We rent handling equipment to warehouses, removal firms and building sites. Customers want a powered lumbar lifting exoskeleton that spares the lower back in repeated stooped lifting, and ours will be worn by many people and treated roughly.

1. It gives 20 kg (196 N) of lifting assistance in all, and both legs feel the same help within 10%.
2. It keeps up with a wearer who straightens from a full stoop in 0.6 s. Peak drive power is 420 W.
3. The wearer walks and climbs stairs freely, with the power on, off or flat.
4. One battery lasts 6 hours at four lifts a minute, and is changed on the spot without tools.
5. The battery takes our 36 V chargers, which end in an M12 L-coded male push-pull plug.
6. One size fits people 150 to 190 cm tall, with waists of 70 to 100 cm and legs of 33 to 38 cm round at the knee.
7. It weighs 2.7 kg at most, with its battery.
8. Nothing stands more than 120 mm behind the wearer's back. Hard parts behind the hips stay within 250 mm across, clear of swinging arms.
9. It is rated IP56 and works from -20 to 45 °C.
10. The wearer can stop it with a gloved hand. A lost connection to the stop control must stop it too.
11. Worn parts can be replaced in our workshop, which has hand tools and a machine for sewing webbing.
12. We need 1,500 a year, at a unit cost of no more than 900 euros.

---

**What one lift asks for**

The assistance is 196 N, so 98 N at each leg. Acting about 0.11 m behind the hip joint, it gives some 22 N m (196 × 0.11). I allow 330 mm of travel for a stoop and 30 mm the other way for slack, to be confirmed on wearers. At 0.75 m/s, with ramps of 0.1 s, 330 mm takes 0.54 s, and the power delivered is 196 × 0.75 = 147 W.

**Pulling the legs without hip hinges**

A rigid frame with a motor at each hip would need about 11 N m a side. Its hinges must line up with the joints of every renter, and its hard parts sit where the arms swing. I pull instead: a winch behind the pelvis draws in one 25 mm polyester strap per leg. Each runs over a cloth bridge on the buttocks to a cuff at the knee. The wearer's own hip is the hinge.

**One motor for two walking legs**

Two straps on one spool would slacken one leg at every step. Two motors would cure that, but bring a second reducer and power stage, against both the mass and the cost limit. A single pulley sharing one strap also balances the legs, but it would drag a hard block up to 360 mm over the seat.

I use one planetary stage as reducer and differential. The motor turns the 24-tooth sun, the carrier winds the left spool, and the 96-tooth ring winds the right one the other way. When both wind in, the ratio is 5 + 4 = 9 to 1, low enough, I expect, for the wearer to drive it backward with the power off.

Carrier and ring torques stand as 5 to 4, so the spool cores are 42 and 33 mm across. With the webbing wound in, the two pulls differ by about 6%.

**Motor, gears and bearings**

The worst case is the right spool when full, at a radius of about 23 mm. It needs 98 × 0.023 / (4 × 0.95) = 0.59 N m at the sun. The frameless motor is rated at 0.70 N m, or at least 115 N in each strap. Its peak of 1.0 N m at 4,000 rpm is 420 W. The straps' 0.75 m/s takes about 2,900 rpm when they are nearly paid out.

At peak each planet mesh carries 1.0 / 0.006 / 3 = 56 N, or some 470 MPa on the flanks of module 0.5 teeth 8 mm wide. Case-hardened steel bears about 1,300. The carrier's shaft runs through the hollow rotor. At its 6 mm hexagon, drilled for an M4 screw, 5 N m gives about 155 MPa of shear, against some 500 at yield for hardened and tempered 42CrMo4.

Each spool runs on two 688 bearings in a hub that reaches under the webbing. The strap's middle is only 2.5 mm outboard of the outer bearing's middle, so that bearing carries about 118 N.

**Lying across the pelvis**

Motor and gears share one aluminium barrel, 64 mm across, with a spool at each end. Laid crosswise the winch is 218 mm long and stands 88 mm behind the spine plate. Standing upright it could not feed a strap straight to each leg.

The pull should not hang on the moulded housing. Two M4 screws pass from the back plate through metal sleeves into the barrel's end shields. The housing's shells, in glass-filled nylon, enclose the drive and help to steady it against tipping. Their share of that 8.6 N m (196 × 0.044) is still to be worked out.

**A flat spine and adjustable webbing**

Back plate, yoke and shoulder anchors are flat, so they are routed from 3 mm carbon laminate and need no mould. The neck is the weakest point. With no support from the body, 196 N at 44 mm would bend its 34.5 mm width with 8.6 N m, or 220 MPa at its holes. Phenolic laminate costs far less, but breaks at little over 100 MPa. Carbon breaks at some 500 MPa along its fibres, which run up the spine, so it bears about twice that stress. But the holes' edges may see double, before fatigue, so the neck must be thicker there. Belt and cushion should take most of the load. I estimate that 70 MPa remains, still to be tested.

Beside wet carbon, plain steel rusts and bare aluminium is eaten away. The screws in the plates are therefore stainless, and the splice's aluminium is painted.

The yoke slides 30 mm in slots and is clamped by eight M3 screws. Ladder locks take in 180 mm at each leg and 200 mm at each lower shoulder strap. From the shortest wearer to the tallest, thigh length changes by only about 100 mm.

**Energy, heat and the way back down**

A 36 V charger means ten 3.6 V cells in series. At 2.5 Ah they hold 90 Wh, which allows 15 W over six hours. Lifting takes 196 × 0.33 × 4 / 60 = 4.3 W, the electronics at most 3.6 W, and losses an estimated 5 W.

A stoop drives the motor backward with up to 147 W. If the pack is full or cold, a 12 ohm resistor on the barrel takes 45.1² / 12 = 170 W. That is above its lasting 100 W, but a stoop takes only about half a second, and a thermal fuse guards it.

There is no holding brake, which saves mass. A held stoop therefore heats the winding, and its thermistor makes the controller ease off.

**Water, leads and the stop**

The housing is closed and has no vents. Foam gaskets 1.5 mm thick are squeezed to 1 mm, and each end shield has a shaft seal and an O-ring. The spool chambers stay open below and drain.

No lead goes to the legs or crosses a turning joint. The battery lead ends in a latching plug at the pack's upper corner. A coiled cord runs along the belt to the hand control.

The stop button is 16 mm across and stands 4.5 mm proud, apart from the other keys. Its circuit is normally closed, so a press or a broken core shuts the motor off and the straps run free.

**How the pieces are made**

At 1,500 a year, moulds pay for the shells, spool covers, battery case and control. The shells have 2 mm walls and 1° of draft, and part on the winch axis. The covers' strap windows are open to the rim, so a cover slides on over a wound strap.

Barrel, shields and spools are turned, since their seats must run true. External gears are hobbed and the ring is broached. Webbing is hot-cut, and padding is die-cut. Motor, bearings, cells, connectors, buckles and locks are bought. The locks are rated at 900 N, against 98 N at each leg.

**Assembly and workshop repair**

The drive is built into its barrel, then closed in the housing with the main board. The shoulder harness is sewn on while the spine is bare. Then come winch, spools, covers, belt and pouch.

To change a drive strap, the workshop takes off three cover screws and one spool screw, and drives out the strap's pin. Leg straps unthread from their locks. Side straps are cut off and sewn anew, for which winch and belt come off the spine.

**Check against the brief**

- 20 kg of assistance: the drive meets it, with at least 115 N per strap against 98. What friction over the buttocks takes is to be measured. The carbon spine is not shown to bear it: with no help from the body, 220 MPa becomes some 440 at the holes' edges, against 500 before fatigue. Its neck must be thickened, and the whole is to be tested. I would not release it for loaded wear before that.
- Equal help within 10%: met with both straps equally far out, at most about 7%. Missed at the extreme of one strap fully out and the other fully in, where the changing coils make it about 18%. The drive straps must be thinner and the cores matched to them; the thickness is to be worked out and its wear tested.
- Straightening in 0.6 s: met by calculation, 0.54 s for 330 mm; up to 375 mm would still be in time, but the winch lets go at 330. Peak power: met, 420 W.
- Free walking: with the power on, the differential and the low ratio allow it; the drag is to be tested. With the power off or flat it is missed, as nothing winds in the slack after a stoop. Up to 330 mm of loose strap a leg could trip the wearer on stairs, so each spool needs a light return spring that overcomes the drag; its force is to be worked out, and it adds mass.
- Six hours: about 13 W against 15 W. That spares 13% of the pack, less than age or cold takes, so cells of higher capacity are needed. To be tested, above all at -20 °C.
- Battery change without tools: met, by strap, flap and plug.
- Charger: met, 36 V and a female M12 L-coded socket.
- Fit: waists of 60 to 110 cm and legs of 30 to 42 cm, so met. Statures are to be tried on wearers.
- 2.7 kg: missed. I estimate 3.09 kg, about half of it the winch. The excess 0.39 kg, with what springs, neck and cells add, is more than end shields and barrel weigh together. The whole winch and the harness must be lightened; failing that, I must ask the buyer whether a heavier suit will do.
- Behind the back: met, 107 mm with cushion and belt. Across the hips: met, 218 mm.
- IP56 and -20 to 45 °C: to be tested. A long held stoop in hot air is the worst case, and assistance then falls. How soon is to be worked out, and if that comes within normal work, a brake or better cooling must cure it.
- Stop by hand or by a broken lead: met by the circuit. A crushed cord that shorts the button's cores would hide a press, so the circuit must detect that too. Use with gloves is to be tested.
- Workshop repair: met for screwed and threaded parts. Bonded spool bearings go with their end shields. Sewing the side straps beside the plate is to be tried, and so is changing a drive strap once its spool has a return spring.
- 900 euros: not costed, and to be priced before release. One motor, one gear stage, flat routed plates and standard buckles serve it. The carbon spine raises the cost, and the return springs will add to it.

**To be done next**

The springs, the matched straps, the thicker neck, the lighter parts, the higher-capacity cells and the guard for the stop's cord are not in the model that follows yet. All five steps hold up its release.

1. Fit the springs and try them on stairs, power off.
2. Thicken the carbon spine's neck and load it.
3. Match straps and cores.
4. Lighten winch and harness, and weigh the suit.
5. Choose the cells, guard the stop's cord and cost the suit.

design.py (build123d, millimetres) builds the pieces and their assembly, and ends with product, the parts list, where each made piece names the folder of its shop programs. Its other words: bodies: what moves as one, the first standing still; joins: how the copies of a body hold; joints: a tree, each at 0 in the pose drawn; holds_by: the pair that keeps a setting, or hand, or load; stops: copies that meet at the end of a range; loops: pins that close a linkage; couples: gears, screws, belts and cables; cables: drawn only; order: each copy with the way it comes from, and how far; show: about six seconds of the product at work; stands: false if it is held, hung or bolted down; slings: cloth or cord fast to two bodies; bends: pressed aside as the other moves; yearly: how many are made in a year; spec: the ratings, loads, sizes and flows of such a product; drives: what moves each axis; tools: tool points with their payload; tolerances: datums, sizes and fits that matter, by piece. Part 1 of 4:

FILE: design.py
"""X runs to the wearer's right, y toward the wearer's chest, z up. The back plate's rear face is y = 0.
The motor turns the sun of one planetary stage. Its carrier winds the left spool and its ring the right one, the
other way round, so the stage is both the reducer and the differential that lets the wearer walk."""

import functools
import math
from dataclasses import dataclass

from build123d import *


# ---- Spine: outlines are right halves, (x, height above the floor, corner radius)
PLATE_T = 3
STEM = 17.25                                 # half width
SPLICE_Z = 947.5
SPLICE_X = 12.25
SPLICE_ROWS = (-22.25, -8.75, 8.75, 22.25)
SPINE_TRAVEL = 30                            # the yoke's slots
BACK_PLATE = [(STEM, 975, 2), (STEM, 907, 70), (78, 798, 15), (85, 745, 150), (84, 695, 80), (77, 665, 8), (63, 655, 4), (63, 562, 8)]
FORK_WINDOW = [(15, 859.5, 10.5), (32, 859.5, 10.5), (58.5, 812, 12), (58.5, 798, 6), (15, 798, 4)]
WINCH_WINDOW = (48, 56, 10, 606)             # width, height, radius, centre: behind the winch
PLATE_HOLES = [(65, 796, 5.5), (73.5, 769, 3), (73.5, 699, 3), (68.5, 672, 4.5)]
EDGE_SLOT_X, EDGE_SLOT_W, EDGE_SLOT_L, EDGE_SLOT_ZS = 65.5, 6.5, 31, (769, 697.5)
WEB_SLOT_W, WEB_SLOT_L = 3.5, 28             # for 25 mm webbing
NECK_Z, NECK_R = 1132, 88
YOKE = [(STEM, 885, 4), (STEM, 1057, 55), (84, 1105, 60), (117.5, 1120, 3), (125.5, 1130, 3), (78, 1167.5, 3), (29, NECK_Z, NECK_R)]
YOKE_HOLE = (1112, 21)
YOKE_WINDOWS = [[(46, 1135, 5), (53, 1121.5, 4), (25, 1104, 7), (19, 1121, 7)],
                [(51, 1137, 3), (57, 1124, 3), (86, 1140.5, 3), (72, 1153, 3)],
                [(59, 1118.5, 4), (66, 1104, 4), (104, 1123, 3), (90, 1136, 3)],
                [(54, 1117, 5), (64, 1102, 5), (12.5, 1062, 4), (12.5, 1093, 10)]]
ANCHOR_AT, ANCHOR_ANGLE = (99.5, 1143), 52   # the middle of its screws, and the way its strap runs
ANCHOR_W, ANCHOR_FOOT, ANCHOR_BAR, ANCHOR_TOP, ANCHOR_SCREWS = 57, 5, 10, 21, 45
CLAMP_W, CLAMP_L, CLAMP_T = 9, 22.5, 1.5
SPLICE_PLATE_L, SPLICE_PLATE_T = 55, 1       # under the four clamps
SPINE_PAD = (34, 170, 6)                     # over the yoke's stem and the splice's nuts
M3_CLEAR, M4_CLEAR = 3.4, 4.5
SLEEVE_NUT, SLEEVE_NUT_HEAD, SLEEVE_NUT_HOLE = (4, 5), (8, 1), 4.2       # flat on the wearer's side
POST, POST_HEAD, POST_HOLE, POST_THREAD = (5, 14), (12, 1), 5.2, 8       # binding posts bolt belt, cushion and pouch to the plate
BELT_POSTS = [(s * 33, z) for s in (-1, 1) for z in (700, 726)]

# ---- Winch housing: side views are (toward the wearer, up) from the winch axis
AXIS_Y, AXIS_Z = -44, 573
WALL, DRAFT, SHUT_OFF = 2, 1, 3
HOUSING_R, HOUSING_HALF, HOUSING_EDGE = 44, 65.5, 5
HOUSING_SLOPE, HOUSING_CREASE, HOUSING_BROW, HOUSING_TOP = 15, 55, 6, 80
GASKET_T, GASKET_GAP, GASKET_W = 1.5, 1, 3   # closed-cell foam, squeezed by a third
KEEL_SCREW, KEEL_SEAT, KEEL_BOSS, KEEL_NOSE, KEEL_WELL = (38, -38.5), 3, 8.2, 5, 6.2       # under the barrel
FACE_RING, FACE_GROOVE, SEAL_WASHER = (7, 1), (9.2, 0.8), (7, 4.5, 1)       # round the four screws that enter the housing
LIMITER, LIMITER_BOSS = (7, 4.2), 10.7       # these screws clamp metal sleeves, and no plastic
INSERT, INSERT_HEAD = (5.6, 8), (7, 1)       # M4
COLLAR_R, COLLAR_END = 38.7, 70              # the ring between the housing and a spool cover
RIB_T, CRADLE_H, CRADLE_RIBS = 1.6, 14, (-13, -5, 5, 11, 17, 23, 29)       # heights above the axis
SHELL_SCREW, SHELL_POST = (55.5, 62), 15      # x and height above the axis; how far the rear shell's posts reach into the front one
CORD_EXIT, CORD_D, GROMMET_D, CORD_SLOT = (54, 42), 4, 10, 14     # the cord's plug passes the grommet's hole
CORD_BEND, CORD_ASIDE = 12, 1.1
LEAD_X, LEAD_Y, LEAD_D, LEAD_NOTCH = -52.5, -38.5, 6, 10    # the battery's lead
BOARD_W, BOARD_H, BOARD_T, BOARD_Z, BOARD_Y = 98, 68, 1.6, 620, -8
BOARD_DROP = 6                               # of its middle under its origin; only low parts stand on the strip behind the barrel
BOARD_SCREWS = [(x, y) for x in (-44.5, 44.5) for y in (-10, 23.5)]
BOARD_PLUGS = {"battery": (-35, 22.5), "motor": (-40, 1.5), "brake": (-37.4, -13), "encoder": (17.3, -11.5), "spool": (41, -16.8), "control": (31, -5)}
XT30_PITCH, MR30_PITCH = 5, 3.5
COVER_X, COVER_L, COVER_R, COVER_EDGE, COVER_LIP = 70.3, 38.7, 39, 3, 1
COVER_WINDOW_L = 31.5
COVER_WINDOWS = {-1: (0, 52), 1: (27, 29)}   # left and right: the angle from below toward the wearer, the width
GUARD_R, GUARD_T, GUARD_ANGLES, PIN_RING_T = 32.5, 1.8, (38, 98), 1.3
COVER_SCREW_R, COVER_SCREW_SEAT, COVER_WELL = 33, 33.5, 6.2
SPACER_D, SPACER_L, SPACER_SOCKET = 5, 33, 2.2

# ---- Drive: places along the winch axis are x
BARREL_D, BARREL_BORE, BARREL_HALF = 64, 60, 60.5
BARREL_WINDOW = (-40, 22, 20)                # middle, length, width: for the leads
BARREL_RIB = (58, 1.5)                       # bore, width: the motor's stack stands on it
SADDLE_FLAT, BRAKE_FLAT = 0.5, 1             # depths of the seats of the two sleeves, and of the brake resistor
BRAKE, BRAKE_HOLE, BRAKE_ANGLE = (20.7, 15.7, 5), 5.3, 90       # TO-247; its hole from its end
FUSE, FUSE_ASIDE, FUSE_LUG = (4, 11), 8, (7, 0.5)       # the thermal fuse on the resistor's face; from its screw; its clip
KEY_ANGLE, KEY_PIN_L, KEY_NOTCH = 180, 4, 3  # two pins in the barrel's wall clock the motor's shields
PILOT_FIT, CHAMFER, TOOTH_EDGE = 0.04, 0.5, 0.4
PRESS, BEARING_PRESS, BOND, SLIP = 0.02, 0.01, 0.02, 0.02     # interference of pins, and of bearings; play of a bonded seat, and of a sliding one
RADIAL_ANGLES = (0, 120, 240)
SHIELD_D, SHIELD_T, SHIELD_SPIGOT, SHIELD_RECESS, SHIELD_WEB = 74, 8, 8, 48, 3
SHIELD_SCREW_X = 56.5
HUB_D, HUB_END, HUB_LIP = 20, 28.5, 13.5
ORING_BORE, ORING_CORD, ORING_Z, GROOVE_D, GROOVE_W = 71, 1.5, 4.5, 71.7, 2.1
SPOOL_BEARING = (8, 16, 5)                   # 688
ROTOR_BEARING = (15, 24, 5)                  # 6802
PILOT_BEARING = (12, 21, 5)                  # 6801
BEARING_X, SLEEVE_D, SLEEVE_L, SPOOL_WASHER = 66.5, 10, 7.5, (14, 8.1, 1)
SEAL_W = 4
STATOR_X, STATOR_STACK, STATOR_BORE, WINDING_D, WINDING_L = -4, 16, 36, 53, 24
MAGNET_D, MAGNET_L = 35, 17
MOTOR_SHIELD_T, SKIRT_L, SKIRT_BORE, MOTOR_LIP, WAVE_SPRING = 7, 7, 56, 21.5, (23.7, 20.5, 1)
MOTOR_VENTS, GEAR_SHIELD_WEB = (20.5, 12), 1.5       # circle radius, diameter; on the gears' side they are blind, and keep the grease in
MOTOR_FACE = STATOR_STACK / 2 + SKIRT_L      # from the stator's middle to a shield
MOTOR_SCREW = MOTOR_FACE + MOTOR_SHIELD_T / 2
ENCODER_W, ENCODER_H, ENCODER_HOLE, ENCODER_SCREW = 46, 32, 17, 18.5
ENCODER_PLUG, THERMISTOR_PLUG, HALL_R = (14.5, -12), (-14.5, -12), 11
ENCODER_RING_D, ENCODER_RING_T, ENCODER_LIFT, ROTOR_END = 25, 3, 0.5, -33.5
SENSOR_H, SENSOR_HOLE, SENSOR_R, SENSOR_PLUG, SENSOR_RING_D = 22, 9.5, 8, (-10, 7), 18       # it reads the left spool's shaft
STANDOFF_AF, STANDOFF_L, STANDOFF_THREAD = 5, 18, 6
MODULE, SUN_TEETH, PLANET_TEETH, RING_TEETH, BACKLASH = 0.5, 24, 36, 96, 0.05
PLANET_R, PLANET_ANGLES = MODULE * (SUN_TEETH + PLANET_TEETH) / 2, (0, 120, 240)
GEAR_X, GEAR_W, GEAR_PLAY = 25, 8, 0.15
NEEDLE_BEARING, THRUST_WASHER, PLANET_PIN_L = (4, 8, 8), (14, 4.1, 1), 17.8       # HK0408, AS0414, needle roller 4x17.8
RING_D, RING_FLOAT = 58.6, 0.2
CARRIER_D, CARRIER_T, CARRIER_SHOULDER, CAGE_T, CAGE_BORE = 42, 5, 14.5, 2.5, 16
CAGE_POST_R, CAGE_POST, CAGE_GAP = 17, (6, 3.2), GEAR_W + 2 * (THRUST_WASHER[2] + GEAR_PLAY)
CARRIER_X = GEAR_X + (GEAR_W + CAGE_GAP) / 2
DRIVE_PIN_R, PIN_D, PIN_PLAY = 27, 2.5, 0.1
DRIVE_PIN_SEAT, DRIVE_PIN_COLLAR, DRIVE_PIN_TIP, E_CLIP = 3.5, 4.6, 1, (4.5, 1.9, 0.5)       # DIN 6799 1.9
DRIVE_PLATE_X, DRIVE_PLATE_D, DRIVE_PLATE_T, DRIVE_BOSS, DRIVE_HUB_D, DRIVE_HUB_L, DRIVE_WELL = 40.5, 59.4, 5, (25, 8), 15, 19, (10, 12)
DRIVE_VENTS = (19.5, 12)
SHAFT_D, COLLAR_D, COLLAR_L, HEX_AF, HEX_L, HEX_PLAY, HEX_LEAD = 7, 10.5, 14.5, 6, 6.5, 0.08, 0.8
SHAFT_END, SHAFT_STEP, END_THREAD, END_GAP = 102, 11.2, 8.5, 0.8       # a spool has this gap at both ends of its hexagon, so that it clamps its bearings
SUN_BORE, ROTOR_BORE, ROTOR_COLLAR_D, SUN_NECK_D = 7.6, 11, 17.6, 10.4
STRAP_X = 84
FLANGE_D, FLANGE_T, SPOOL_GAP, SPOOL_BORE, SPOOL_HUB_D = 60, 1.5, 26.5, 20.8, 14
SPOOL_X = STRAP_X - SPOOL_GAP / 2 - FLANGE_T
SPOOL_FLOOR = BEARING_X + 2 * (SPOOL_BEARING[2] + SLEEVE_L) + SPOOL_WASHER[2] - SPOOL_X
SPOOL_L = SHAFT_END + END_GAP - SPOOL_X
CORE_R = {-1: 21, 1: 16.5}                   # as 5 to 4, the torques of carrier and ring: the straps pull alike within 6%
HALF_TURNS = {-1: 7, 1: 8}                   # of webbing on the spool, wound in; the left flange then stands 2.3 over it
POCKET_W, POCKET_L, POCKET_R, POCKET_DEPTH = 9, 26, 2.1, 4.5
STRAP_PIN_D, STRAP_PIN_DEPTH, STRAP_PIN_ASIDE = 3, 1.5, 1.5
SPOOL_VENTS = (15.7, 7)
ROLLER_D, ROLLER_L, ROLLER_X, ROLLER_PIN_L, ROLLER_PIN_IN = 5.5, 30, 68.75, 40, 4
ROLLER_R, ROLLER_ANGLES = 33.5, (-57, -71.5)       # on the right; mirrored on the left
WIND_IN, PAY_OUT = 30, 330                   # of each strap

# ---- Battery
PACK_W, PACK_H, PACK_D, PACK_WALL, PACK_LID, PACK_R = 104, 103, 44.2, 1.8, 6.2, 5
PACK_X, PACK_Y, PACK_Z = 6, -5.4, 707.5      # the lead passes on its left
NOOK_W, NOOK_H, NOOK_R, NOOK_FILLET = 29.5, 25, 3.5, 1       # the plug lies in this corner
SOCKET_Y, SOCKET_Z, SOCKET_BODY, SOCKET_FLANGE, SOCKET_RING = -30, 745, (15, 10), (20, 3), (16, 1)
SOCKET_BORE, SOCKET_CARRIER = (12, 9), 8.2   # female M12x1, L-coded, with inner push-pull: IEC 61076-2-111 and -012
SOCKET_D, SOCKET_PITCH, SOCKET_TAIL, SOCKET_FLAT, SOCKET_NUT = 16, 1.5, 10, 1, (19, 3)       # it mounts by M16x1.5; a flat clocks it, so that the lead points down
PLUG_GRIP, PLUG_ELBOW, PLUG_BOOT = (17, 15), 16, (12, 30)       # the angled plug is 40 long
WELD_SKIRT, WELD_PLAY, DIRECTOR = (0.8, 1.2), 0.1, (0.55, 0.1, 0.4)       # width and height of the tray's locating skirt; base, crest and height of the lid's energy director
VENT_AT, VENT_D, MEMBRANE = (20, 37), 8, (16, 0.3)
CELL_D, CELL_L, CELL_PITCH, CELL_Z, CELL_CAP = 18.4, 65, 19.5, 662, (9, 0.2)       # 18650
HOLDER_T, HOLDER_LIP, HOLDER_CELL, LINK_W, LINK_T = 7, 0.8, 20.8, 8, 0.2
END_TAB = (3.5, 7, 4)                        # from the cell's middle to its heel and to its lug; the lug's height
BMS, BMS_X, BMS_Z = (60, 18, 5), 23, 742

# ---- Hand control
CONTROL_L, CONTROL_W, CONTROL_BASE, CONTROL_LID, CONTROL_R, CONTROL_WALL = 82, 34, 11, 6, 7, 1.6
CONTROL_SEAM, CONTROL_H = CONTROL_BASE + GASKET_GAP / 2, CONTROL_BASE + GASKET_GAP + CONTROL_LID
CLIP_X, CLIP_W, CLIP_T, CLIP_ENDS, CLIP_GAP = -10, 20, 0.6, (-13, 20), 5.8       # it hangs the control on the belt
KEY_GUARD = (28, 14, 1.2, 1.8)               # length, width, wall and height of the rim round the two keys
CONTROL_SCREWS, KEY_BOARD = [(-34.5, 0), (2, 0), (34.5, 0)], (76, 28, 7)
CONTROL_WELL, CONTROL_SEAT, CONTROL_PILOT, RELIEF_D, RELIEF_Y = 5.2, 14.3, 1.6, 6.5, -8
KEYPAD_AT, KEYPAD, KEY_PITCH, KEY_D, KEY_PROUD = (-16.25, 2.5), (30, 18, 4.5), 13, 8, 1.2       # power and level
STOP_AT, STOP_MAT, STOP_D, STOP_PROUD, STOP_SKIRT = (18.25, 0), 26, 16, 4.5, (11.5, 1.5)       # the skirt's bore, and its lift off the board
MAT_FLANGE, MAT_WALL, MAT_H, MAT_ROOF, PLUNGER_D, PLUNGER_GAP = (3, 2.5), 1, 6.3, 0.6, 5, 0.3       # of both silicone mats
SEAL_RIB, SEAL_INSET, SEAL_SQUEEZE = 1.2, 0.5, 0.5       # the lid's ribs press a mat's flange on the board by a fifth
SWITCH_H, KEY_PLUG = 2.5, (-22, -10.6)
COIL_R, COIL_TURNS = 10.5, 7
POWER_D, SIGNAL_D, SENSE_D = 2, 2.5, 1       # leads

# ---- Soft goods
WEB_W, WEB_T = 25, 1
SEWN_LAP = 38                                # of a loaded end, box-stitched
LOCK_L, LOCK_W, LOCK_T, LOCK_BAR, LOCK_LIP, LOCK_TAIL = 38, 32, 4.5, 4, 4, 55       # ladder locks; the straps are drawn let out
PAD_T, PAD_AT, PAD_ANGLE = 5, (88, 7, 1127), 60
PAD_START, PAD_R = 12, 101                   # over the shoulder
PAD_FLANK = (401, 138, 112, 95, 24)          # its bend under the arm
PAD_OUTER = [(10, 32), (64, 39), (130, 40), (215, 48), (283, 71), (336, 111), (371, 159), (400, 220), (420, 251), (436, 262)]
PAD_INNER = [(10, -29), (64, -28), (130, -28), (215, -15), (292, 7), (342, 35), (391, 85), (432, 148), (464, 178), (472, 196), (460, 229), (448, 256)]
PAD_HEEL = [(0, -22), (-4, 2), (0, 25)]
SIDE_STRAP_AT, SIDE_STRAP_ANGLE, SIDE_STRAP_L = (70, 730), 33, 305.5       # to its lock, which takes in 200
SIDE_STRAP_BENDS = [(9, 0, -37, 20), (40.5, 26, 67, 10), (80.5, -7, 20, 58), (139.5, 68, 41, 66)]       # start, skew, angle, radius
SIDE_LOOP, SIDE_LAP = (24.5, 33.5), 42       # from the slot: where its end leaves the plate, and meets the strap; the box-stitched lap
TOP_STRAP_TAIL = 42                          # box-stitched
CHEST_Z, CHEST_END, CHEST_TAIL = 1143, 150, 60
BUCKLE_L, BUCKLE_T, BUCKLE_BAR = 57, 9, 3
CUSHION_W, CUSHION_ZS, CUSHION_T, CUSHION_R, CUSHION_Y = 150, (600, 802), 5, 25, 4
CHANNEL_W, CHANNEL_R, CHANNEL = 7, 14, [(41, 631), (41, 676), (80, 676)]      # for the hand control's cord
KEY_HOLE = 10                                # through the cushion, to the housing's screws
BELT_Z, BELT_T, BELT_BACK, BELT_R, BELT_SIDE, BELT_LEAN = 713, 5, 72, 90, 50, 6
BELT_WEB, BELT_BUCKLE_Z, BELT_TAIL = 38, 720, 100       # drawn at a waist of 950; it sets from 600 to 1100
BELT_TOP = [(0, -35), (72, -35), (150, -37), (225, -33.5), (270, -34.5)]
BELT_BOTTOM = [(0, 34), (72, 34), (150, 27), (225, 16), (275, 9)]
POUCH_W, POUCH_ZS, POUCH_Y, POUCH_R, POUCH_HEM = 120, (654, 735), -51.7, 5, 15       # the pack stands 24 over the wall, for the fingers
POUCH_PAD = (46, 80, 5)                      # keeps the pack snug, and clear of the screws' heads
POUCH_SPACER, POUCH_SPACER_AT = (18, 70, 10), (-13, 695)       # keeps the pack off its lead
POUCH_BACK_W, PLUG_WAY, PLUG_NOTCH, DRIVER_HOLE = 110, (-37, 20), (16, 22), 8       # the plug's way through the bottom; the wall's notch for pulling it; holes under the flap, to the belt's screws
FLAP_W, FLAP_ZS, FLAP_SCREWS = 121, (681, 760.5, 787), (47.5, 779)
SLIDER_Z, SLIDER_W, SLIDER_H, SLIDER_BAR = 686, 33, 14, 2
FLAP_TAB_Z, POUCH_HOOKS = 710, 13            # where tab and strap end; the hook tape's length
BRIDGE_T, BRIDGE_Y = 3, -42
BRIDGE = [(0, 408.5, 0), (29, 408.5, 6), (53, 366, 6), (100.5, 366, 8), (102, 449, 8)]
LEG_X, LEG_LOCK_X, LEG_LOCK_Z = 82.5, 83.25, 388       # each lock takes in 180, for wearers of 190 down to 150 cm
KEEPER_W, KEEPER_H, KEEPER_R, SLEEVE_CORNER = 33.6, 14, 1.7, 1.6
KEEPER_Z = LEG_LOCK_Z + (LOCK_L + KEEPER_H) / 2
KNEE_PAD_T = 5
CUFF_T, CUFF_R, CUFF_FLAT, CUFF_FLARE, CUFF_LEAN = 4, 62, 11, 4.5, 2.5
CUFF_X, CUFF_Y, CUFF_Z, CUFF_DEPTHS = 90, 100, 86, (49, 60, 81, 82)        # behind, at the quarter, at the side, in front
CUFF_LAP, CUFF_HOOKS = 42, (52, 10, 72)      # degrees round the front corner; the hook tape's length, top and bottom. It closes on legs of 300 to 420 round


def sind(a):
    return math.sin(math.radians(a))


def cosd(a):
    return math.cos(math.radians(a))


def tand(a):
    return math.tan(math.radians(a))


def polar(r, a):
    return (r * cosd(a), r * sind(a))


ROLLERS = [polar(ROLLER_R, a) for a in ROLLER_ANGLES]
LOW = (Align.CENTER, Align.CENTER, Align.MIN)
HIGH = (Align.CENTER, Align.CENTER, Align.MAX)


def rounded(corners):
    """A polygon whose corners (x, y, radius) are rounded."""
    with BuildSketch() as shape:
        Polygon(*[c[:2] for c in corners], align=None)
        for x, y, r in corners:
            if r:
                fillet(shape.vertices().sort_by_distance((x, y, 0))[0], r)
    face = shape.sketch.face()
    return Sketch([face if face.normal_at().Z > 0 else -face])


def both_halves(half):
    return [c for c in half if c[0]] + [(-x, y, r) for x, y, r in reversed(half) if x]


def mirrored(corners, side):
    return [(side * c[0], *c[1:]) for c in corners]


def lowered(corners, z):
    return [(c[0], c[1] - z, *c[2:]) for c in corners]


def section(profile):
    """A turned piece's half section (radius, z), to be revolved about Z."""
    with BuildSketch(Plane.XZ) as half:
        Polygon(*profile, align=None)
    return half.sketch


def radial_holes(d, depth, radius, z, angles):
    for a in angles:
        with Locations(Plane((*polar(radius, a), z), z_dir=(*polar(1, a), 0))):
            Cylinder(d / 2, depth, align=HIGH, mode=Mode.SUBTRACT)


# ================================================================ cloth
@dataclass
class Cloth:
    """A flat pattern and its folds. A bend is (x, y, skew, angle, inner radius): it starts on the line through x, y
    that stands skew to the pattern's Y, and a positive angle folds up. With twin, the -X half mirrors the +X half."""
    t: float
    pattern: Sketch
    bends: list
    place: Location = None
    twin: bool = False

    def allowance(self, bend):
        return math.radians(abs(bend[3])) * (bend[4] + self.t / 2)

    def curl(self, bend, s):
        """Where the ruling s into a bend comes to lie."""
        x, y, skew, angle, r = bend
        n, centre = Vector(*polar(1, skew)), Vector(x, y, self.t + r if angle > 0 else -r)
        return Pos(centre) * Location((0, 0, 0), (n.Y, -n.X, 0), angle * s / self.allowance(bend)) * Pos(-centre - n * s)

    def frame(self, count):
        """Where the flat after so many bends comes to lie."""
        at = self.place or Location()
        for bend in self.bends[:count]:
            at = at * self.curl(bend, self.allowance(bend))
        return at

    def solid(self):
        def cut_at(face, point, n):
            behind = Plane(point, x_dir=n, z_dir=(0, 0, 1)).location * Pos(-1000, 0) * Face.make_rect(2000, 2000)
            return (face & behind).face(), (face - behind).face()

        whole = self.pattern.face()
        rest, zones = cut_at(whole, Vector(), Vector(1, 0))[1] if self.twin else whole, []
        for k, bend in enumerate(self.bends):
            point, n, length = Vector(*bend[:2]), Vector(*polar(1, bend[2])), self.allowance(bend)
            across, count = Vector(-n.Y, n.X) * 400, max(4, round(abs(bend[3]) / 8))
            flat, rest = cut_at(rest, point, n)
            zones.append(self.frame(k) * Solid.extrude(flat, (0, 0, self.t)))
            zone, rest = cut_at(rest, point + n * length, n)
            ribs, spans = [], []
            for s in (length * i / count for i in range(count + 1)):
                line = min(whole.intersect(Edge.make_line(point + n * s - across, point + n * s + across)).edges(), key=lambda e: e.distance_to(zone))
                a, b = sorted((line @ 0, line @ 1), key=across.dot)
                up = Vector(0, 0, self.t)
                ribs.append(self.curl(bend, s) * Wire.make_polygon([a, b, b + up, a + up]))
                spans.append((round(a.dot(across) / 400, 4), round(b.dot(across) / 400, 4)))
            axis = Axis(point + Vector(0, 0, self.t + bend[4] if bend[3] > 0 else -bend[4]), across * -math.copysign(1, bend[3]))
            zones.append(self.frame(k) * (Solid.revolve(Face(ribs[0]), abs(bend[3]), axis) if len(set(spans)) == 1 else Solid.make_loft(ribs)))
        zones.append(self.frame(len(self.bends)) * Solid.extrude(rest, (0, 0, self.t)))
        if self.twin:
            zones += [z.mirror(Plane.YZ) for z in zones]
        return zones[0].fuse(*zones[1:], glue=True, tol=1e-4) if len(zones) > 1 else zones[0]


def route(stops, t=WEB_T):
    """A strip led round (x, z, r) in its side view, r to the middle of the strip: positive turns up, 0 is an end.
    Gives where it starts, its bends and its length."""
    legs = []
    for (x0, z0, r0), (x1, z1, r1) in zip(stops, stops[1:]):
        span = math.hypot(x1 - x0, z1 - z0)
        legs.append((math.degrees(math.atan2(z1 - z0, x1 - x0) - math.asin((r1 - r0) / span)), math.sqrt(span**2 - (r1 - r0) ** 2)))
    bends, length = [], legs[0][1]
    for (_, _, r), (before, _), (after, run) in zip(stops[1:], legs, legs[1:]):
        angle = math.copysign((after - before) * math.copysign(1, r) % 360, r)
        bends.append((length, 0, 0, angle, abs(r) - t / 2))
        length += math.radians(abs(angle)) * abs(r) + run
    return Pos(stops[0][0], 0, stops[0][1]) * Rot(0, -legs[0][0], 0) * Pos(0, 0, -t / 2), bends, length


def strip(length, width, start_skew=0, end_skew=0):
    a, b = width / 2 * tand(start_skew), width / 2 * tand(end_skew)
    return rounded([(a, -width / 2, 0), (length + b, -width / 2, 0), (length - b, width / 2, 0), (-a, width / 2, 0)])


def webbing(stops, width=WEB_W):
    place, bends, length = route(stops)
    return Cloth(WEB_T, strip(length, width), bends, place)


def sewn(cloth, side=1):
    """The folded piece; side -1 is its mirror image, the left one."""
    solid = cloth.solid()
    with BuildPart() as piece:
        add(solid if side > 0 else solid.mirror(Plane.XZ))
    return piece.part


HALF_WEB, SEAM_GAP = WEB_T / 2, 0.05
LAYER = WEB_T + SEAM_GAP                     # webbing on webbing
LOOP_R = PLATE_T / 2 + HALF_WEB              # webbing round a bar as thick as the plates


@functools.cache
def shoulder_pad():
    with BuildSketch() as pattern:
        with BuildLine():
            Spline(*PAD_INNER[::-1], *PAD_HEEL, *PAD_OUTER)
            Line(PAD_OUTER[-1], PAD_INNER[-1])
        make_face()
    face = pattern.sketch.face()
    return Cloth(PAD_T, Sketch([face if face.normal_at().Z > 0 else -face]), [(PAD_START, 0, 0, 180, PAD_R), PAD_FLANK])


@functools.cache
def top_strap():
    """Loops round its anchor's bar, doubles back and is box-stitched to itself, and on to the pad. X runs up the arm of the yoke."""
    skew = ANCHOR_ANGLE - PAD_ANGLE
    gone = (ANCHOR_AT[0] - PAD_AT[0]) * cosd(PAD_ANGLE) + (ANCHOR_AT[1] - PAD_AT[2]) * sind(PAD_ANGLE)
    pad = (PAD_START - gone, PAD_AT[1] + PAD_T + PAD_R, PAD_T + PAD_R + HALF_WEB - 0.1)
    knee = (ANCHOR_TOP + 1, 8 - HALF_WEB, 8)
    slope = route([(ANCHOR_BAR, -HALF_WEB, 0), knee, pad, (pad[0] + pad[2], pad[1], 0)])[1][0][3]
    apart = (knee[2] - 2) * tand(slope / 2) + (2 * LOOP_R * cosd(slope) - WEB_T - SEAM_GAP) / sind(slope)
    meet = (knee[0] + apart / cosd(skew), PLATE_T + HALF_WEB + 2, -2)
    place, bends, length = route([(meet[0] + 2 * sind(slope) + TOP_STRAP_TAIL * cosd(slope), meet[1] - 2 * cosd(slope) + TOP_STRAP_TAIL * sind(slope), 0), meet,
                                  (ANCHOR_BAR, PLATE_T / 2, LOOP_R), knee, pad,
                                  (pad[0] + pad[2] * sind(54) + 5 * cosd(54), pad[1] - pad[2] * cosd(54) + 5 * sind(54), 0)])
    bends = [(x, y, k, a, r) for (x, y, _, a, r), k in zip(bends, (-skew, 0, skew, skew))]
    cloth = Cloth(WEB_T, strip(length, WEB_W), bends)
    cloth.place = Pos(ANCHOR_BAR - bends[1][0] - cloth.allowance(bends[1]), 0, -WEB_T) * cloth.frame(2).inverse()
    return cloth


@functools.cache
def side_strap():
    """Its end passes the back plate's slot, comes back round the plate's edge and is box-stitched to the strap.
    That runs under the arm to the lock at the pad's tip. X starts at the slot."""
    (start, _, dip, round_off), (twist, skew, turn, tight) = SIDE_STRAP_BENDS[:2]
    r, arc = 3, math.radians(-dip) * (round_off + HALF_WEB)

    def beside(s, off):
        return tuple(Vector(start, -round_off) + Vector(*polar(round_off + HALF_WEB + off, 90 + dip)) + Vector(*polar(s - start - arc, dip)))[:2]

    place, bends, length = route([(*beside(twist, LAYER), 0), (*beside(SIDE_LOOP[1], LAYER + r), -r), (SIDE_LOOP[0], WEB_T + PLATE_T + HALF_WEB - r, r),
                                  (0, WEB_T + PLATE_T / 2, LOOP_R), (start, HALF_WEB, 0)])
    shift = SIDE_LAP - twist + SIDE_LOOP[1]
    slot, end = shift + length - start, shift - math.radians(turn) * (tight - LAYER + HALF_WEB) / cosd(skew)
    _, loop, total = route([(slot + SIDE_STRAP_L, -HALF_WEB, 0), *backward(buckle_loop(LOCK_TAIL, LOCK_BAR))])
    cloth = Cloth(WEB_T, strip(total, WEB_W), [(end, 0, -skew, -turn, tight - LAYER), *[(shift + x, *rest) for x, *rest in bends],
                                               *[(slot + x, 0, k, a, radius) for x, k, a, radius in SIDE_STRAP_BENDS], *loop])
    cloth.place = place * Pos(-shift, 0) * cloth.frame(1).inverse()
    return cloth


def pad_tab():
    """Round the upper bar of a side strap's lock; both its ends are box-stitched to the pad."""
    end = LOCK_L / 2 + SEWN_LAP
    return webbing([*buckle_loop(end, LOCK_BAR), (end, -HALF_WEB, 0)])


def buckle_loop(tail, bar):
    """Stops of a strap's end, led round the bar of a buckle or lock at x = bar; the end lies back on the strap as far as x = tail."""
    over = HALF_WEB + SEAM_GAP
    return [(tail, over, 0), (bar + 10, over + 2, -2), (bar + 3, 2 * LOOP_R - HALF_WEB - 2, 2), (bar, LOOP_R - HALF_WEB, LOOP_R)]


def backward(stops):
    return [(x, z, -r) for x, z, r in reversed(stops)]


CHEST_Y = PAD_AT[1] + 2 * (PAD_T + PAD_R) - 0.1
BUCKLE_BAR_X = BUCKLE_L / 2 - BUCKLE_BAR


@functools.cache
def chest_strap():
    """From the buckle along the chest and on to the pad's round. Z points away from the chest."""
    place, bends, length = route([*buckle_loop(BUCKLE_BAR_X + CHEST_TAIL, BUCKLE_BAR_X), (CHEST_END, -HALF_WEB, 0)])
    start = PAD_AT[0] + (PAD_START - (CHEST_Z - PAD_AT[2]) * sind(PAD_ANGLE)) / cosd(PAD_ANGLE)
    r = PAD_T + PAD_R - 0.1
    angle = math.degrees(((CHEST_END - start) * cosd(PAD_ANGLE) - 3) / (r + HALF_WEB))
    return Cloth(WEB_T, strip(length, WEB_W, 0, -PAD_ANGLE), bends + [(length - CHEST_END + start, 0, -PAD_ANGLE, -angle, r)], place)


@functools.cache
def belt():
    """Y of the pattern points down. The flanks lean in toward the waist."""
    with BuildSketch() as pattern:
        with BuildLine():
            top, bottom = ([(-x, y) for x, y in edge[:0:-1]] + edge for edge in (BELT_TOP, BELT_BOTTOM))
            Spline(*top)
            Spline(*bottom)
            Line(top[0], bottom[0])
            Line(top[-1], bottom[-1])
        make_face()
        fillet(pattern.vertices(), 6)
        with Locations(*[(x, BELT_Z - z) for x, z in BELT_POSTS]):
            Circle(POST_HOLE / 2, mode=Mode.SUBTRACT)
    face = pattern.sketch.face()
    return Cloth(BELT_T, Sketch([face if face.normal_at().Z > 0 else -face]), [(BELT_BACK, 0, -BELT_LEAN, 90, BELT_R)], twin=True)


@functools.cache
def belt_strap():
    """From the buckle round the wearer's front quarter, and stitched inside the belt's end. Its tail follows the same round."""
    start = BELT_BACK + (BELT_Z - BELT_BUCKLE_Z) * tand(BELT_LEAN)
    place, bends, length = route([*buckle_loop(start, BUCKLE_BAR_X), (start, -HALF_WEB, 0)])
    hem, arc, r = 5, BELT_TAIL - start + BUCKLE_BAR_X - 5, BELT_R + SEAM_GAP
    shift, quarter = hem + arc / cosd(BELT_LEAN), math.pi / 2 * (BELT_R - HALF_WEB)
    bends = [(hem, 0, BELT_LEAN, math.degrees(arc / (r + HALF_WEB)), r), *[(shift + x, *rest) for x, *rest in bends], (shift + length, 0, -BELT_LEAN, -90, BELT_R - WEB_T)]
    cloth = Cloth(WEB_T, strip(shift + length + (quarter + BELT_SIDE - 0.5) / cosd(BELT_LEAN), BELT_WEB, 0, -BELT_LEAN), bends)
    cloth.place = place * Pos(-shift, 0) * cloth.frame(1).inverse()
    return cloth


def cushion_face():
    with BuildSketch() as pattern:
        RectangleRounded(CUSHION_W, CUSHION_ZS[1] - CUSHION_ZS[0], CUSHION_R)
        with Locations(*[(s * SHELL_SCREW[0], AXIS_Z + SHELL_SCREW[1] - sum(CUSHION_ZS) / 2) for s in (-1, 1)]):
            Circle(KEY_HOLE / 2, mode=Mode.SUBTRACT)
        with Locations(*lowered(BELT_POSTS, sum(CUSHION_ZS) / 2)):
            Circle(POST_HOLE / 2, mode=Mode.SUBTRACT)
    return Cloth(CUSHION_T, pattern.sketch, [])


def cord_channel():
    """Its middle line, as x and height."""
    with BuildLine() as line:
        FilletPolyline((CORD_EXIT[0], AXIS_Z + CORD_EXIT[1]), *CHANNEL, radius=CHANNEL_R)
    return line.wire()


def cushion_back():
    """The hand control's cord lies in its channel, which is open toward the plate."""
    channel = Face(cord_channel().offset_2d(CHANNEL_W / 2))
    with BuildSketch() as pattern:
        add(cushion_face().pattern)
        add(Pos(0, -sum(CUSHION_ZS) / 2) * channel, mode=Mode.SUBTRACT)
    return Cloth(CUSHION_T, pattern.sketch, [])


def pouch_back():
    """Down the plate, under the battery and up inside the wall. X is y, Z is height above the pouch's bottom."""
    depth, r = -POUCH_Y - 1.5 * WEB_T, 1.5
    place, bends, length = route([(-HALF_WEB, FLAP_ZS[2] - POUCH_ZS[0], 0), (-HALF_WEB - r, 1.5 + r, -r), (-depth + r, 1.5 + r, -r), (-depth, 28, 0)])
    cloth = Cloth(WEB_T, None, bends, place)
    with BuildSketch() as pattern:
        add(strip(length, POUCH_BACK_W))
        with Locations(*[(FLAP_ZS[2] - FLAP_SCREWS[1], s * FLAP_SCREWS[0]) for s in (-1, 1)]):
            Circle(SLEEVE_NUT_HOLE / 2, mode=Mode.SUBTRACT)
        with Locations(*[(FLAP_ZS[2] - z, x) for x, z in BELT_POSTS]):
            Circle(M3_CLEAR / 2, mode=Mode.SUBTRACT)
        with Locations((bends[0][0] + cloth.allowance(bends[0]) - PLUG_WAY[0] - HALF_WEB - r, -LEAD_X)):       # the battery's plug passes here
            RectangleRounded(PLUG_WAY[1], PLUG_WAY[1] + 4, 3, mode=Mode.SUBTRACT)
    cloth.pattern = pattern.sketch
    return cloth


def pouch_wall():
    """Round the battery's sides and rear; its two hems lie on the back panel. Z is y, and Y points down."""
    x, y0, y1, r, height = POUCH_W / 2 - HALF_WEB, -1.5 * WEB_T, POUCH_Y + HALF_WEB, POUCH_R, POUCH_ZS[1] - POUCH_ZS[0] - WEB_T
    place, bends, length = route([(POUCH_HEM - x, y0, 0), (-x + 2, y0 - 2, 2), (-x + r, y1 + r, r), (x - r, y1 + r, r), (x - 2, y0 - 2, 2), (x - POUCH_HEM, y0, 0)])
    with BuildSketch() as pattern:
        add(strip(length, height))
        with Locations(*[(length / 2 + post, POUCH_ZS[1] - height / 2 - z) for post, z in BELT_POSTS]):
            Circle(DRIVER_HOLE / 2, mode=Mode.SUBTRACT)
        with Locations((bends[1][0] + y1 + r - SOCKET_Y, -height / 2)):
            RectangleRounded(PLUG_NOTCH[0], 2 * PLUG_NOTCH[1], 5, mode=Mode.SUBTRACT)
    return Cloth(WEB_T, pattern.sketch, bends, place)


def foam_pad(width, length, thickness):
    with BuildSketch() as pattern:
        RectangleRounded(width, length, 5)
    return Cloth(thickness, pattern.sketch, [])


def pouch_flap():
    tip, top, head = (z - POUCH_ZS[0] for z in FLAP_ZS)
    y0, y1 = -1.5 * WEB_T, POUCH_Y - HALF_WEB
    place, bends, length = route([(y0, head, 0), (y0 - 2, top + 2, -2), (y1 + 4, top - 4, 4), (y1, tip, 0)])
    with BuildSketch() as pattern:
        add(rounded([(0, -FLAP_W / 2, 6), (length, -FLAP_W / 2, 56), (length, FLAP_W / 2, 56), (0, FLAP_W / 2, 6)]))
        with Locations(*[(FLAP_ZS[2] - FLAP_SCREWS[1], s * FLAP_SCREWS[0]) for s in (-1, 1)]):
            Circle(SLEEVE_NUT_HOLE / 2, mode=Mode.SUBTRACT)
    return Cloth(WEB_T, pattern.sketch, bends, place)


FLAP_Y = POUCH_Y - WEB_T                     # its outer face
SLIDER_Y = FLAP_Y - WEB_T - 2 * LAYER - SLIDER_BAR / 2


def slider_bar(k, layers, way):
    """The stop of webbing that lies round the slider's lower (-1), middle or upper bar, over so many other layers."""
    return (SLIDER_Y, SLIDER_Z - POUCH_ZS[0] + k * SLIDER_H / 2, way * (SLIDER_BAR / 2 + HALF_WEB + layers * LAYER))


def flap_tab():
    """Loop tape, pile outward, doubled round the slider's middle bar; both its ends are box-stitched to the flap."""
    y, end = FLAP_Y - HALF_WEB, FLAP_TAB_Z - POUCH_ZS[0]
    return webbing([(y, end, 0), slider_bar(1, 2, -1), slider_bar(0, 0, -1), slider_bar(1, 1, 1), (y - LAYER, end, 0)])


def pouch_strap():
    """From under the pouch it is drawn tight through the flap's slider, and its hook tape is pressed on the flap's tab."""
    y, end, r = FLAP_Y - HALF_WEB - 3 * LAYER, FLAP_TAB_Z - POUCH_ZS[0], 3
    return webbing([(-SEWN_LAP / 2, HALF_WEB, 0), (POUCH_Y - HALF_WEB + r, HALF_WEB + r, -r), slider_bar(-1, 0, 1), slider_bar(0, 1, -1), slider_bar(1, 0, 1), (y + r, end - POUCH_HOOKS, -r), (y, end, 0)])


def pouch_closure():
    return Cloth(WEB_T, strip(POUCH_HOOKS, WEB_W), [])


def bridge():
    return Cloth(BRIDGE_T, rounded(lowered(both_halves(BRIDGE), KEEPER_Z)), [])


def keeper():
    """A loose sleeve, sewn to the bridge alone. The bridge rides on the higher of the two locks, and the other strap slides through its sleeve."""
    r = KEEPER_R
    x = KEEPER_W / 2 - r - HALF_WEB
    return webbing([(0.25, HALF_WEB, 0), (x, HALF_WEB + r, r), (-x, HALF_WEB + r, r), (-0.25, HALF_WEB, 0)], KEEPER_H)


def lock_sleeve():
    """An elastic sleeve round a leg strap's lock, tacked to the drive strap; it keeps the lock from catching."""
    r, front = SLEEVE_CORNER, 2.5 * WEB_T + LOCK_T + SEAM_GAP
    x = LOCK_W / 2 + WEB_T - r
    return webbing([(0.25, HALF_WEB, 0), (x, HALF_WEB + r, r), (x, front - r, r), (-x, front - r, r), (-x, HALF_WEB + r, r), (-0.25, HALF_WEB, 0)], LOCK_L - 2 * WEB_T)


LEG_LOCK_Y = BRIDGE_Y - 2 * WEB_T


@functools.cache
def drive_strap(side):
    """Its eye goes round the spool's pin, and the eye's box-stitched lap lies on the core. Then it is wound on, led out between
    the rollers, and sewn round the upper bar of the leg's lock. X is y, from the winch axis."""
    count, core, layer = HALF_TURNS[side], CORE_R[side], WEB_T + 2 * SEAM_GAP
    way, loop, step, first = (-1) ** count, STRAP_PIN_D / 2 + HALF_WEB, layer / 2, core + 1.75
    coil = [(-way * (-1) ** k * step / 2, -way * (-1) ** k * (HALF_WEB + 0.02), -(first + step * k)) for k in range(count + 1)]
    centre, under = Vector(way * coil[0][0], way * coil[0][1]), first - layer
    reach = math.hypot(under - 1.5, layer)
    angle = math.degrees(math.asin((-POCKET_W / 2 - centre.Y) / reach))
    lip, start = centre + Vector(*polar(reach, angle)), angle - math.degrees(SEWN_LAP / under)
    tail = centre + Vector(*polar(under, start)) + Vector(*polar(layer, start - 90))
    eye = [(tail.X, tail.Y, 0), (centre.X, centre.Y, under), (lip.X, lip.Y, 1.5), (core - STRAP_PIN_DEPTH, STRAP_PIN_ASIDE, -loop), (lip.X, lip.Y, -1.5 - layer)]
    stops = [*[(way * x, way * z, r) for x, z, r in eye], *coil, (*ROLLERS[0], ROLLER_D / 2 + HALF_WEB)]
    face = LEG_LOCK_Y - AXIS_Y
    end = [(face - z, LEG_LOCK_Z - AXIS_Z + x, r) for x, z, r in backward(buckle_loop(LOCK_L / 2 + SEWN_LAP, LOCK_BAR))]
    return webbing([(side * x, z, side * r) for x, z, r in stops] + [(face + HALF_WEB + side * 20, BRIDGE[-1][1] - AXIS_Z + 2, side * 20), *end])


@functools.cache
def leg_strap():
    """Threaded through its lock on the bridge, it runs down the back of the thigh to the cuff. X is y, Z is height."""
    y, r = LEG_LOCK_Y + HALF_WEB, 30
    threaded_end = [(LEG_LOCK_Y - z, LEG_LOCK_Z - x, -radius) for x, z, radius in buckle_loop(LOCK_TAIL, LOCK_BAR)]
    top = Vector(CUFF_Y, CUFF_Z) + Vector(*polar(HALF_WEB - 0.1, 180 - CUFF_FLARE))
    down, out = Vector(*polar(1, -90 - CUFF_FLARE)), Vector(*polar(1, 180 - CUFF_FLARE))
    knee, end = top + out * 10 - down * 2, top + down * 40
    return webbing([*threaded_end, (y + r, BRIDGE[2][1] - 5, r), (knee.X, knee.Y, -10), (end.X, end.Y, 0)])


def cuff_folds(r, t):
    """A cuff flares downward: four round corners between four tapered flats. Y of the pattern points down."""
    s, angle = math.degrees(math.atan(sind(CUFF_FLARE))), math.degrees(math.acos(sind(CUFF_FLARE) ** 2))
    arc = math.radians(angle) * (r + t / 2)
    first = Vector(CUFF_FLAT / 2, 0)
    second = first + Vector(*polar(arc, -s)) + Vector(*polar(CUFF_FLAT, -2 * s))
    return [(first.X, first.Y, -s, angle, r), (second.X, second.Y, -3 * s, angle, r)], arc, s


def cuff_front():
    """In the cuff's pattern, the top of the front flat, where its ends meet."""
    bends, arc, s = cuff_folds(CUFF_R, CUFF_T)
    return Location(Vector(*bends[1][:2]) + Vector(*polar(arc, -3 * s)) + Vector(*polar(CUFF_FLAT / 2, -4 * s)), -4 * s)


@functools.cache
def cuff():
    """Faced with loop pile. Its outer end laps over the inner one in front, and is drawn on round the leg until the cuff is tight."""
    bends, arc, s = cuff_folds(CUFF_R, CUFF_T)
    first, second = (Vector(*b[:2]) for b in bends)
    angle, lift = bends[0][3], CUFF_T + WEB_T
    wide = arc + math.radians(angle) * lift
    third = second + Vector(*polar(wide - lift, -3 * s)) + Vector(*polar(CUFF_FLAT, -4 * s))
    rear = [first + Vector(*polar(arc / 2, -s)), second - Vector(*polar(CUFF_FLAT / 2, -2 * s))]
    inner = [*rear, second + Vector(*polar(arc / 2, -3 * s)), cuff_front().position]
    outer = [*rear, second + Vector(*polar(wide / 2, -3 * s)), third - Vector(*polar(CUFF_FLAT / 2, -4 * s)), third + Vector(*polar(wide * CUFF_LAP / angle + 2, -5 * s))]
    depths = (*CUFF_DEPTHS, CUFF_DEPTHS[-1], CUFF_DEPTHS[-1])
    tops = [(Vector(-p.X, p.Y), -k) for k, p in enumerate(inner, 1)][::-1] + [(p, k) for k, p in enumerate([Vector(), *outer])]
    top, bottom = [p for p, _ in tops], [p + Vector(*polar(depths[abs(k)], 90 - k * s)) for p, k in tops]
    with BuildSketch() as pattern:
        with BuildLine():
            Spline(*top)
            Spline(*bottom)
            Line(top[0], bottom[0])
            Line(top[-1], bottom[-1])
        make_face()
    face = pattern.sketch.face()
    under = [(-x - arc * cosd(k), y + arc * sind(k), -k, a, r) for x, y, k, a, r in bends[::-1]]
    cloth = Cloth(CUFF_T, Sketch([face if face.normal_at().Z > 0 else -face]), [*under, bends[0], (*bends[1][:4], CUFF_R + lift), (third.X, third.Y, -5 * s, CUFF_LAP, CUFF_R + lift)])
    cloth.place = cloth.frame(2).inverse()
    return cloth


def cuff_layer(r, t, length, top, bottom, corner, turn, twin):
    """A patch that follows the cuff from the middle of a flat, to one side or to both."""
    x, y, skew, _, _ = cuff_folds(r, t)[0][0]
    rise, middle = length * tand(-skew), 200 if twin else corner
    outline = [(0, top, middle), (length, top - rise, corner), (length + (bottom - top) * tand(-skew), bottom - rise, corner), (0, bottom, middle)]
    return Cloth(t, rounded(outline + mirrored(outline[2:0:-1], -1) if twin else outline), [(x, y, skew, turn, r)], twin=twin)


def knee_pad():
    """One half is sewn to the cuff's inner end; the other is a free tongue, over which the outer end slides."""
    return cuff_layer(CUFF_R - KNEE_PAD_T + 0.1, KNEE_PAD_T, 56, 3, 76, 7, 41, True)


def cuff_closure():
    """Hook tape, sewn inside the cuff's outer end."""
    return cuff_layer(CUFF_R + CUFF_T, WEB_T, *CUFF_HOOKS, 4, 36, False)


def make_right_shoulder_pad():
    return sewn(shoulder_pad())


def make_left_shoulder_pad():
    return sewn(shoulder_pad(), -1)


def make_right_top_strap():
    return sewn(top_strap())


def make_left_top_strap():
    return sewn(top_strap(), -1)


def make_right_side_strap():
    return sewn(side_strap())


def make_left_side_strap():
    return sewn(side_strap(), -1)


def make_pad_tab():
    return sewn(pad_tab())


def make_right_chest_strap():
    return sewn(chest_strap())


def make_left_chest_strap():
    return sewn(chest_strap(), -1)


def make_belt():
    return sewn(belt())


def make_right_belt_strap():
    return sewn(belt_strap())


def make_left_belt_strap():
    return sewn(belt_strap(), -1)


def make_cushion_back():
    return sewn(cushion_back())


def make_cushion_face():
    return sewn(cushion_face())


def make_pouch_back():
    return sewn(pouch_back())


def make_pouch_wall():
    return sewn(pouch_wall())


def make_pouch_pad():
    return sewn(foam_pad(*POUCH_PAD))


def make_pouch_spacer():
    return sewn(foam_pad(*POUCH_SPACER))


def make_spine_pad():
    return sewn(foam_pad(*SPINE_PAD))


def make_pouch_flap():
    return sewn(pouch_flap())


def make_flap_tab():
    return sewn(flap_tab())


def make_pouch_strap():
    return sewn(pouch_strap())


def make_pouch_closure():
    return sewn(pouch_closure())


def make_bridge():
    return sewn(bridge())


def make_keeper():
    return sewn(keeper())


def make_lock_sleeve():
    return sewn(lock_sleeve())


def make_left_drive_strap():
    return sewn(drive_strap(-1))


def make_right_drive_strap():
    return sewn(drive_strap(1))


def make_leg_strap():
    return sewn(leg_strap())


def make_cuff():
    return sewn(cuff())


def make_knee_pad():
    return sewn(knee_pad())


def make_cuff_closure():
    return sewn(cuff_closure())

# ================================================================ spine
def back_plate_outline():
    with BuildSketch() as plate:
        add(rounded(both_halves(BACK_PLATE)))
        for s in (-1, 1):
            add(rounded(mirrored(FORK_WINDOW, s)), mode=Mode.SUBTRACT)
            with Locations(*[(s * EDGE_SLOT_X, z) for z in EDGE_SLOT_ZS]):
                RectangleRounded(EDGE_SLOT_W, EDGE_SLOT_L, 2, mode=Mode.SUBTRACT)
            x, z = SIDE_STRAP_AT
            dx, dz = polar(WEB_SLOT_W / 2, SIDE_STRAP_ANGLE)
            with Locations((s * (x - dx), z - dz)):
                SlotOverall(WEB_SLOT_L + 1, WEB_SLOT_W, rotation=90 + s * SIDE_STRAP_ANGLE, mode=Mode.SUBTRACT)
        with Locations((0, WINCH_WINDOW[3])):
            RectangleRounded(*WINCH_WINDOW[:3], mode=Mode.SUBTRACT)
        with Locations((CORD_EXIT[0] + CORD_SLOT / 2, AXIS_Z + CORD_EXIT[1])):       # the cord is laid in from the edge
            SlotCenterToCenter(CORD_SLOT, CORD_SLOT, mode=Mode.SUBTRACT)
    return Pos(0, -AXIS_Z) * plate.sketch


def back_plate_holes():
    """x, height above the winch axis, diameter."""
    half = [*lowered(PLATE_HOLES, AXIS_Z), *[(SPLICE_X, SPLICE_Z + z - AXIS_Z, SLEEVE_NUT_HOLE) for z in SPLICE_ROWS],
            (FLAP_SCREWS[0], FLAP_SCREWS[1] - AXIS_Z, SLEEVE_NUT_HOLE), (SHIELD_SCREW_X, 0, M4_CLEAR), (*SHELL_SCREW, M4_CLEAR)]
    return half + mirrored(half, -1) + [(*at, M3_CLEAR) for at in lowered(BELT_POSTS, AXIS_Z)]


def drilled_plate(outline, holes, thickness):
    with BuildPart() as plate:
        extrude(outline, thickness, dir=(0, 0, 1))
        for x, y, d in holes:
            with Locations((x, y, thickness)):
                Hole(d / 2)
    return plate.part


def make_back_plate():
    return drilled_plate(back_plate_outline(), back_plate_holes(), PLATE_T)


def anchor_screws(side):
    return [(side * (ANCHOR_AT[0] + dx), ANCHOR_AT[1] + dz) for dx, dz in (polar(s * ANCHOR_SCREWS / 2, ANCHOR_ANGLE + 90) for s in (-1, 1))]


def yoke_outline():
    with BuildSketch() as plate:
        add(rounded(both_halves(YOKE)))
        with Locations((0, YOKE_HOLE[0])):
            Circle(YOKE_HOLE[1] / 2, mode=Mode.SUBTRACT)
        for s in (-1, 1):
            for window in YOKE_WINDOWS:
                add(rounded(mirrored(window, s)), mode=Mode.SUBTRACT)
            with Locations((s * SPLICE_X, SPLICE_Z - SPINE_TRAVEL / 2)):
                SlotCenterToCenter(2 * SPLICE_ROWS[-1] + SPINE_TRAVEL, SLEEVE_NUT_HOLE, rotation=90, mode=Mode.SUBTRACT)
    return Pos(0, -SPLICE_Z) * plate.sketch


def yoke_holes():
    return [(x, z - SPLICE_Z, SLEEVE_NUT_HOLE) for s in (-1, 1) for x, z in anchor_screws(s)]


def make_yoke():
    return drilled_plate(yoke_outline(), yoke_holes(), PLATE_T)


def anchor_outline():
    with BuildSketch() as plate:
        add(rounded([(-ANCHOR_FOOT, -ANCHOR_W / 2, 3), (ANCHOR_TOP, -ANCHOR_W / 2, 14), (ANCHOR_TOP, ANCHOR_W / 2, 14), (-ANCHOR_FOOT, ANCHOR_W / 2, 3)]))
        with Locations((ANCHOR_BAR - WEB_SLOT_W / 2, 0)):
            SlotOverall(WEB_SLOT_L + 1, WEB_SLOT_W, rotation=90, mode=Mode.SUBTRACT)
    return plate.sketch


def anchor_holes():
    return [(0, s * ANCHOR_SCREWS / 2, SLEEVE_NUT_HOLE) for s in (-1, 1)]


def make_shoulder_anchor():
    return drilled_plate(anchor_outline(), anchor_holes(), PLATE_T)


def clamp_outline():
    with BuildSketch() as plate:
        RectangleRounded(CLAMP_W, CLAMP_L, 3)
        with GridLocations(0, SPLICE_ROWS[3] - SPLICE_ROWS[2], 1, 2):
            Circle(M3_CLEAR / 2, mode=Mode.SUBTRACT)
    return plate.sketch


def make_splice_clamp():
    with BuildPart() as clamp:
        extrude(clamp_outline(), CLAMP_T)
    return clamp.part


SPLICE_HOLES = [(s * SPLICE_X, z) for s in (-1, 1) for z in SPLICE_ROWS]


def splice_plate_outline():
    with BuildSketch() as plate:
        RectangleRounded(2 * STEM, SPLICE_PLATE_L, 2)
        with Locations(*SPLICE_HOLES):
            Circle(M3_CLEAR / 2, mode=Mode.SUBTRACT)
    return plate.sketch


def make_splice_plate():
    with BuildPart() as plate:
        extrude(splice_plate_outline(), SPLICE_PLATE_T)
    return plate.part


# ================================================================ winch housing
# The shells are drawn with X along the winch, Y up and Z away from the wearer; they part at Z = 0.
def shell_body(side, inset=0.0):
    """The rear (1) or front (-1) half of the housing as a solid, so much inside its skin."""
    r, top = HOUSING_R - inset, HOUSING_TOP - inset
    with BuildPart() as half:
        with BuildSketch(Plane.YZ):
            with BuildLine():
                if side > 0:
                    tangent = polar(r, 90 - HOUSING_SLOPE)
                    crease = HOUSING_CREASE - inset * 0.5
                    brow = HOUSING_BROW - inset * 0.4
                    corners = [tangent, (crease, tangent[1] - (crease - tangent[0]) * tand(HOUSING_SLOPE)), (top - brow * tand(DRAFT), brow), (top, 0), (-r, 0)]
                    ThreePointArc((-r, 0), polar(r, 130), tangent)
                else:
                    corners = [(0, -r), (top - r * tand(DRAFT), -r), (top, 0), (-r, 0)]
                    ThreePointArc((-r, 0), polar(r, 225), (0, -r))
                Polyline(*corners)
            make_face()
        extrude(amount=HOUSING_HALF, both=True)
        extrude(flanks(HOUSING_HALF - inset, side), 100, both=True, mode=Mode.INTERSECT)
        rims = [e for f in half.faces() if abs(f.normal_at().X) > 0.99 for e in f.edges() if abs(e.center().Z) > 0.01]
        fillet(rims, HOUSING_EDGE - inset)
    return half.part


def flanks(half, side):
    lean = half - 50 * tand(DRAFT)
    return section([(-half, 0), (half, 0), (lean, 50 * side), (-lean, 50 * side)][::side])


def shell(side):
    with BuildPart() as part:
        add(shell_body(side))
        with BuildPart() as collars:                    # these lie on the end shields' O-rings
            Cylinder(COLLAR_R, 2 * COLLAR_END, rotation=(0, 90, 0))
            extrude(flanks(COLLAR_END, side), 100, both=True, mode=Mode.INTERSECT)
        add(shell_body(side, WALL), mode=Mode.SUBTRACT)
        Cylinder(SHIELD_D / 2 + 0.1, 200, rotation=(0, 90, 0), mode=Mode.SUBTRACT)
        Box(200, 200, GASKET_GAP, mode=Mode.SUBTRACT)
    return part.part


def boss(at, z0, z1, d):
    """A post that narrows from z0 to z1, where it is d across."""
    low, high = sorted((z0, z1))
    root = d / 2 + abs(z1 - z0) * tand(0.6)
    return Solid.make_cone(*((root, d / 2) if z0 < z1 else (d / 2, root)), high - low, Plane((*at, low)))


SHELL_SCREWS = [(s * SHELL_SCREW[0], SHELL_SCREW[1]) for s in (-1, 1)]
SADDLES = [(s * SHIELD_SCREW_X, 0) for s in (-1, 1)]
KEEL_SCREWS = [(s * KEEL_SCREW[0], KEEL_SCREW[1]) for s in (-1, 1)]
BOARD_POSTS = [(x, BOARD_Z - AXIS_Z + y) for x, y in BOARD_SCREWS]


def make_rear_shell():
    with BuildPart() as rear:
        add(shell(1))
        skin = shell_body(1, WALL / 2)
        for at in SHELL_SCREWS:
            post = boss(at, 32, -SHELL_POST, INSERT[0] + 4) - boss(at, -SHELL_POST - 1, 33, 4.5)
            add([post & skin, split(post, Plane.XY.offset(1), Keep.BOTTOM, mode=Mode.PRIVATE)])
            with BuildPart(mode=Mode.PRIVATE) as ribs:      # to the flank and to the top
                with BuildSketch(Plane((*at, 1))):
                    with Locations((math.copysign(8, at[0]), 0)):
                        Rectangle(8, 1.2)
                    with Locations((0, 11.5)):
                        Rectangle(1.2, 15)
                extrude(amount=28, taper=-0.5)
            add(ribs.part & skin)
            with Locations((*at, -SHELL_POST)):
                Cylinder(INSERT[0] / 2, INSERT[1] + 1.5, align=LOW, mode=Mode.SUBTRACT)
        for at in KEEL_SCREWS:
            add(boss(at, 30, GASKET_GAP / 2, KEEL_BOSS) & skin)
            add(boss(at, 0, 20, 2.1) & shell_body(1, WALL), mode=Mode.SUBTRACT)
    return rear.part


def front_shell_holes():
    return [boss(at, top, AXIS_Y - 1, LIMITER[0] + 0.1) for places, top in ((SHELL_SCREWS, 1 - SHELL_POST), (SADDLES, 1 - BARREL_D / 2)) for at in places]


def keel_wells():
    return [boss(at, -40, -KEEL_SEAT, KEEL_WELL) for at in KEEL_SCREWS]


def lead_notch(grow=0.0, rim=0.0):
    """The grommet of the battery's lead slides into this, from the rim of the front shell's top wall."""
    half, floor = LEAD_NOTCH / 2 + grow, AXIS_Y - LEAD_Y - LEAD_NOTCH / 2 - grow
    mouth = half + (rim - floor) * tand(SHUT_OFF)
    return section([(LEAD_X - half, floor), (LEAD_X + half, floor), (LEAD_X + mouth, rim), (LEAD_X - mouth, rim)])
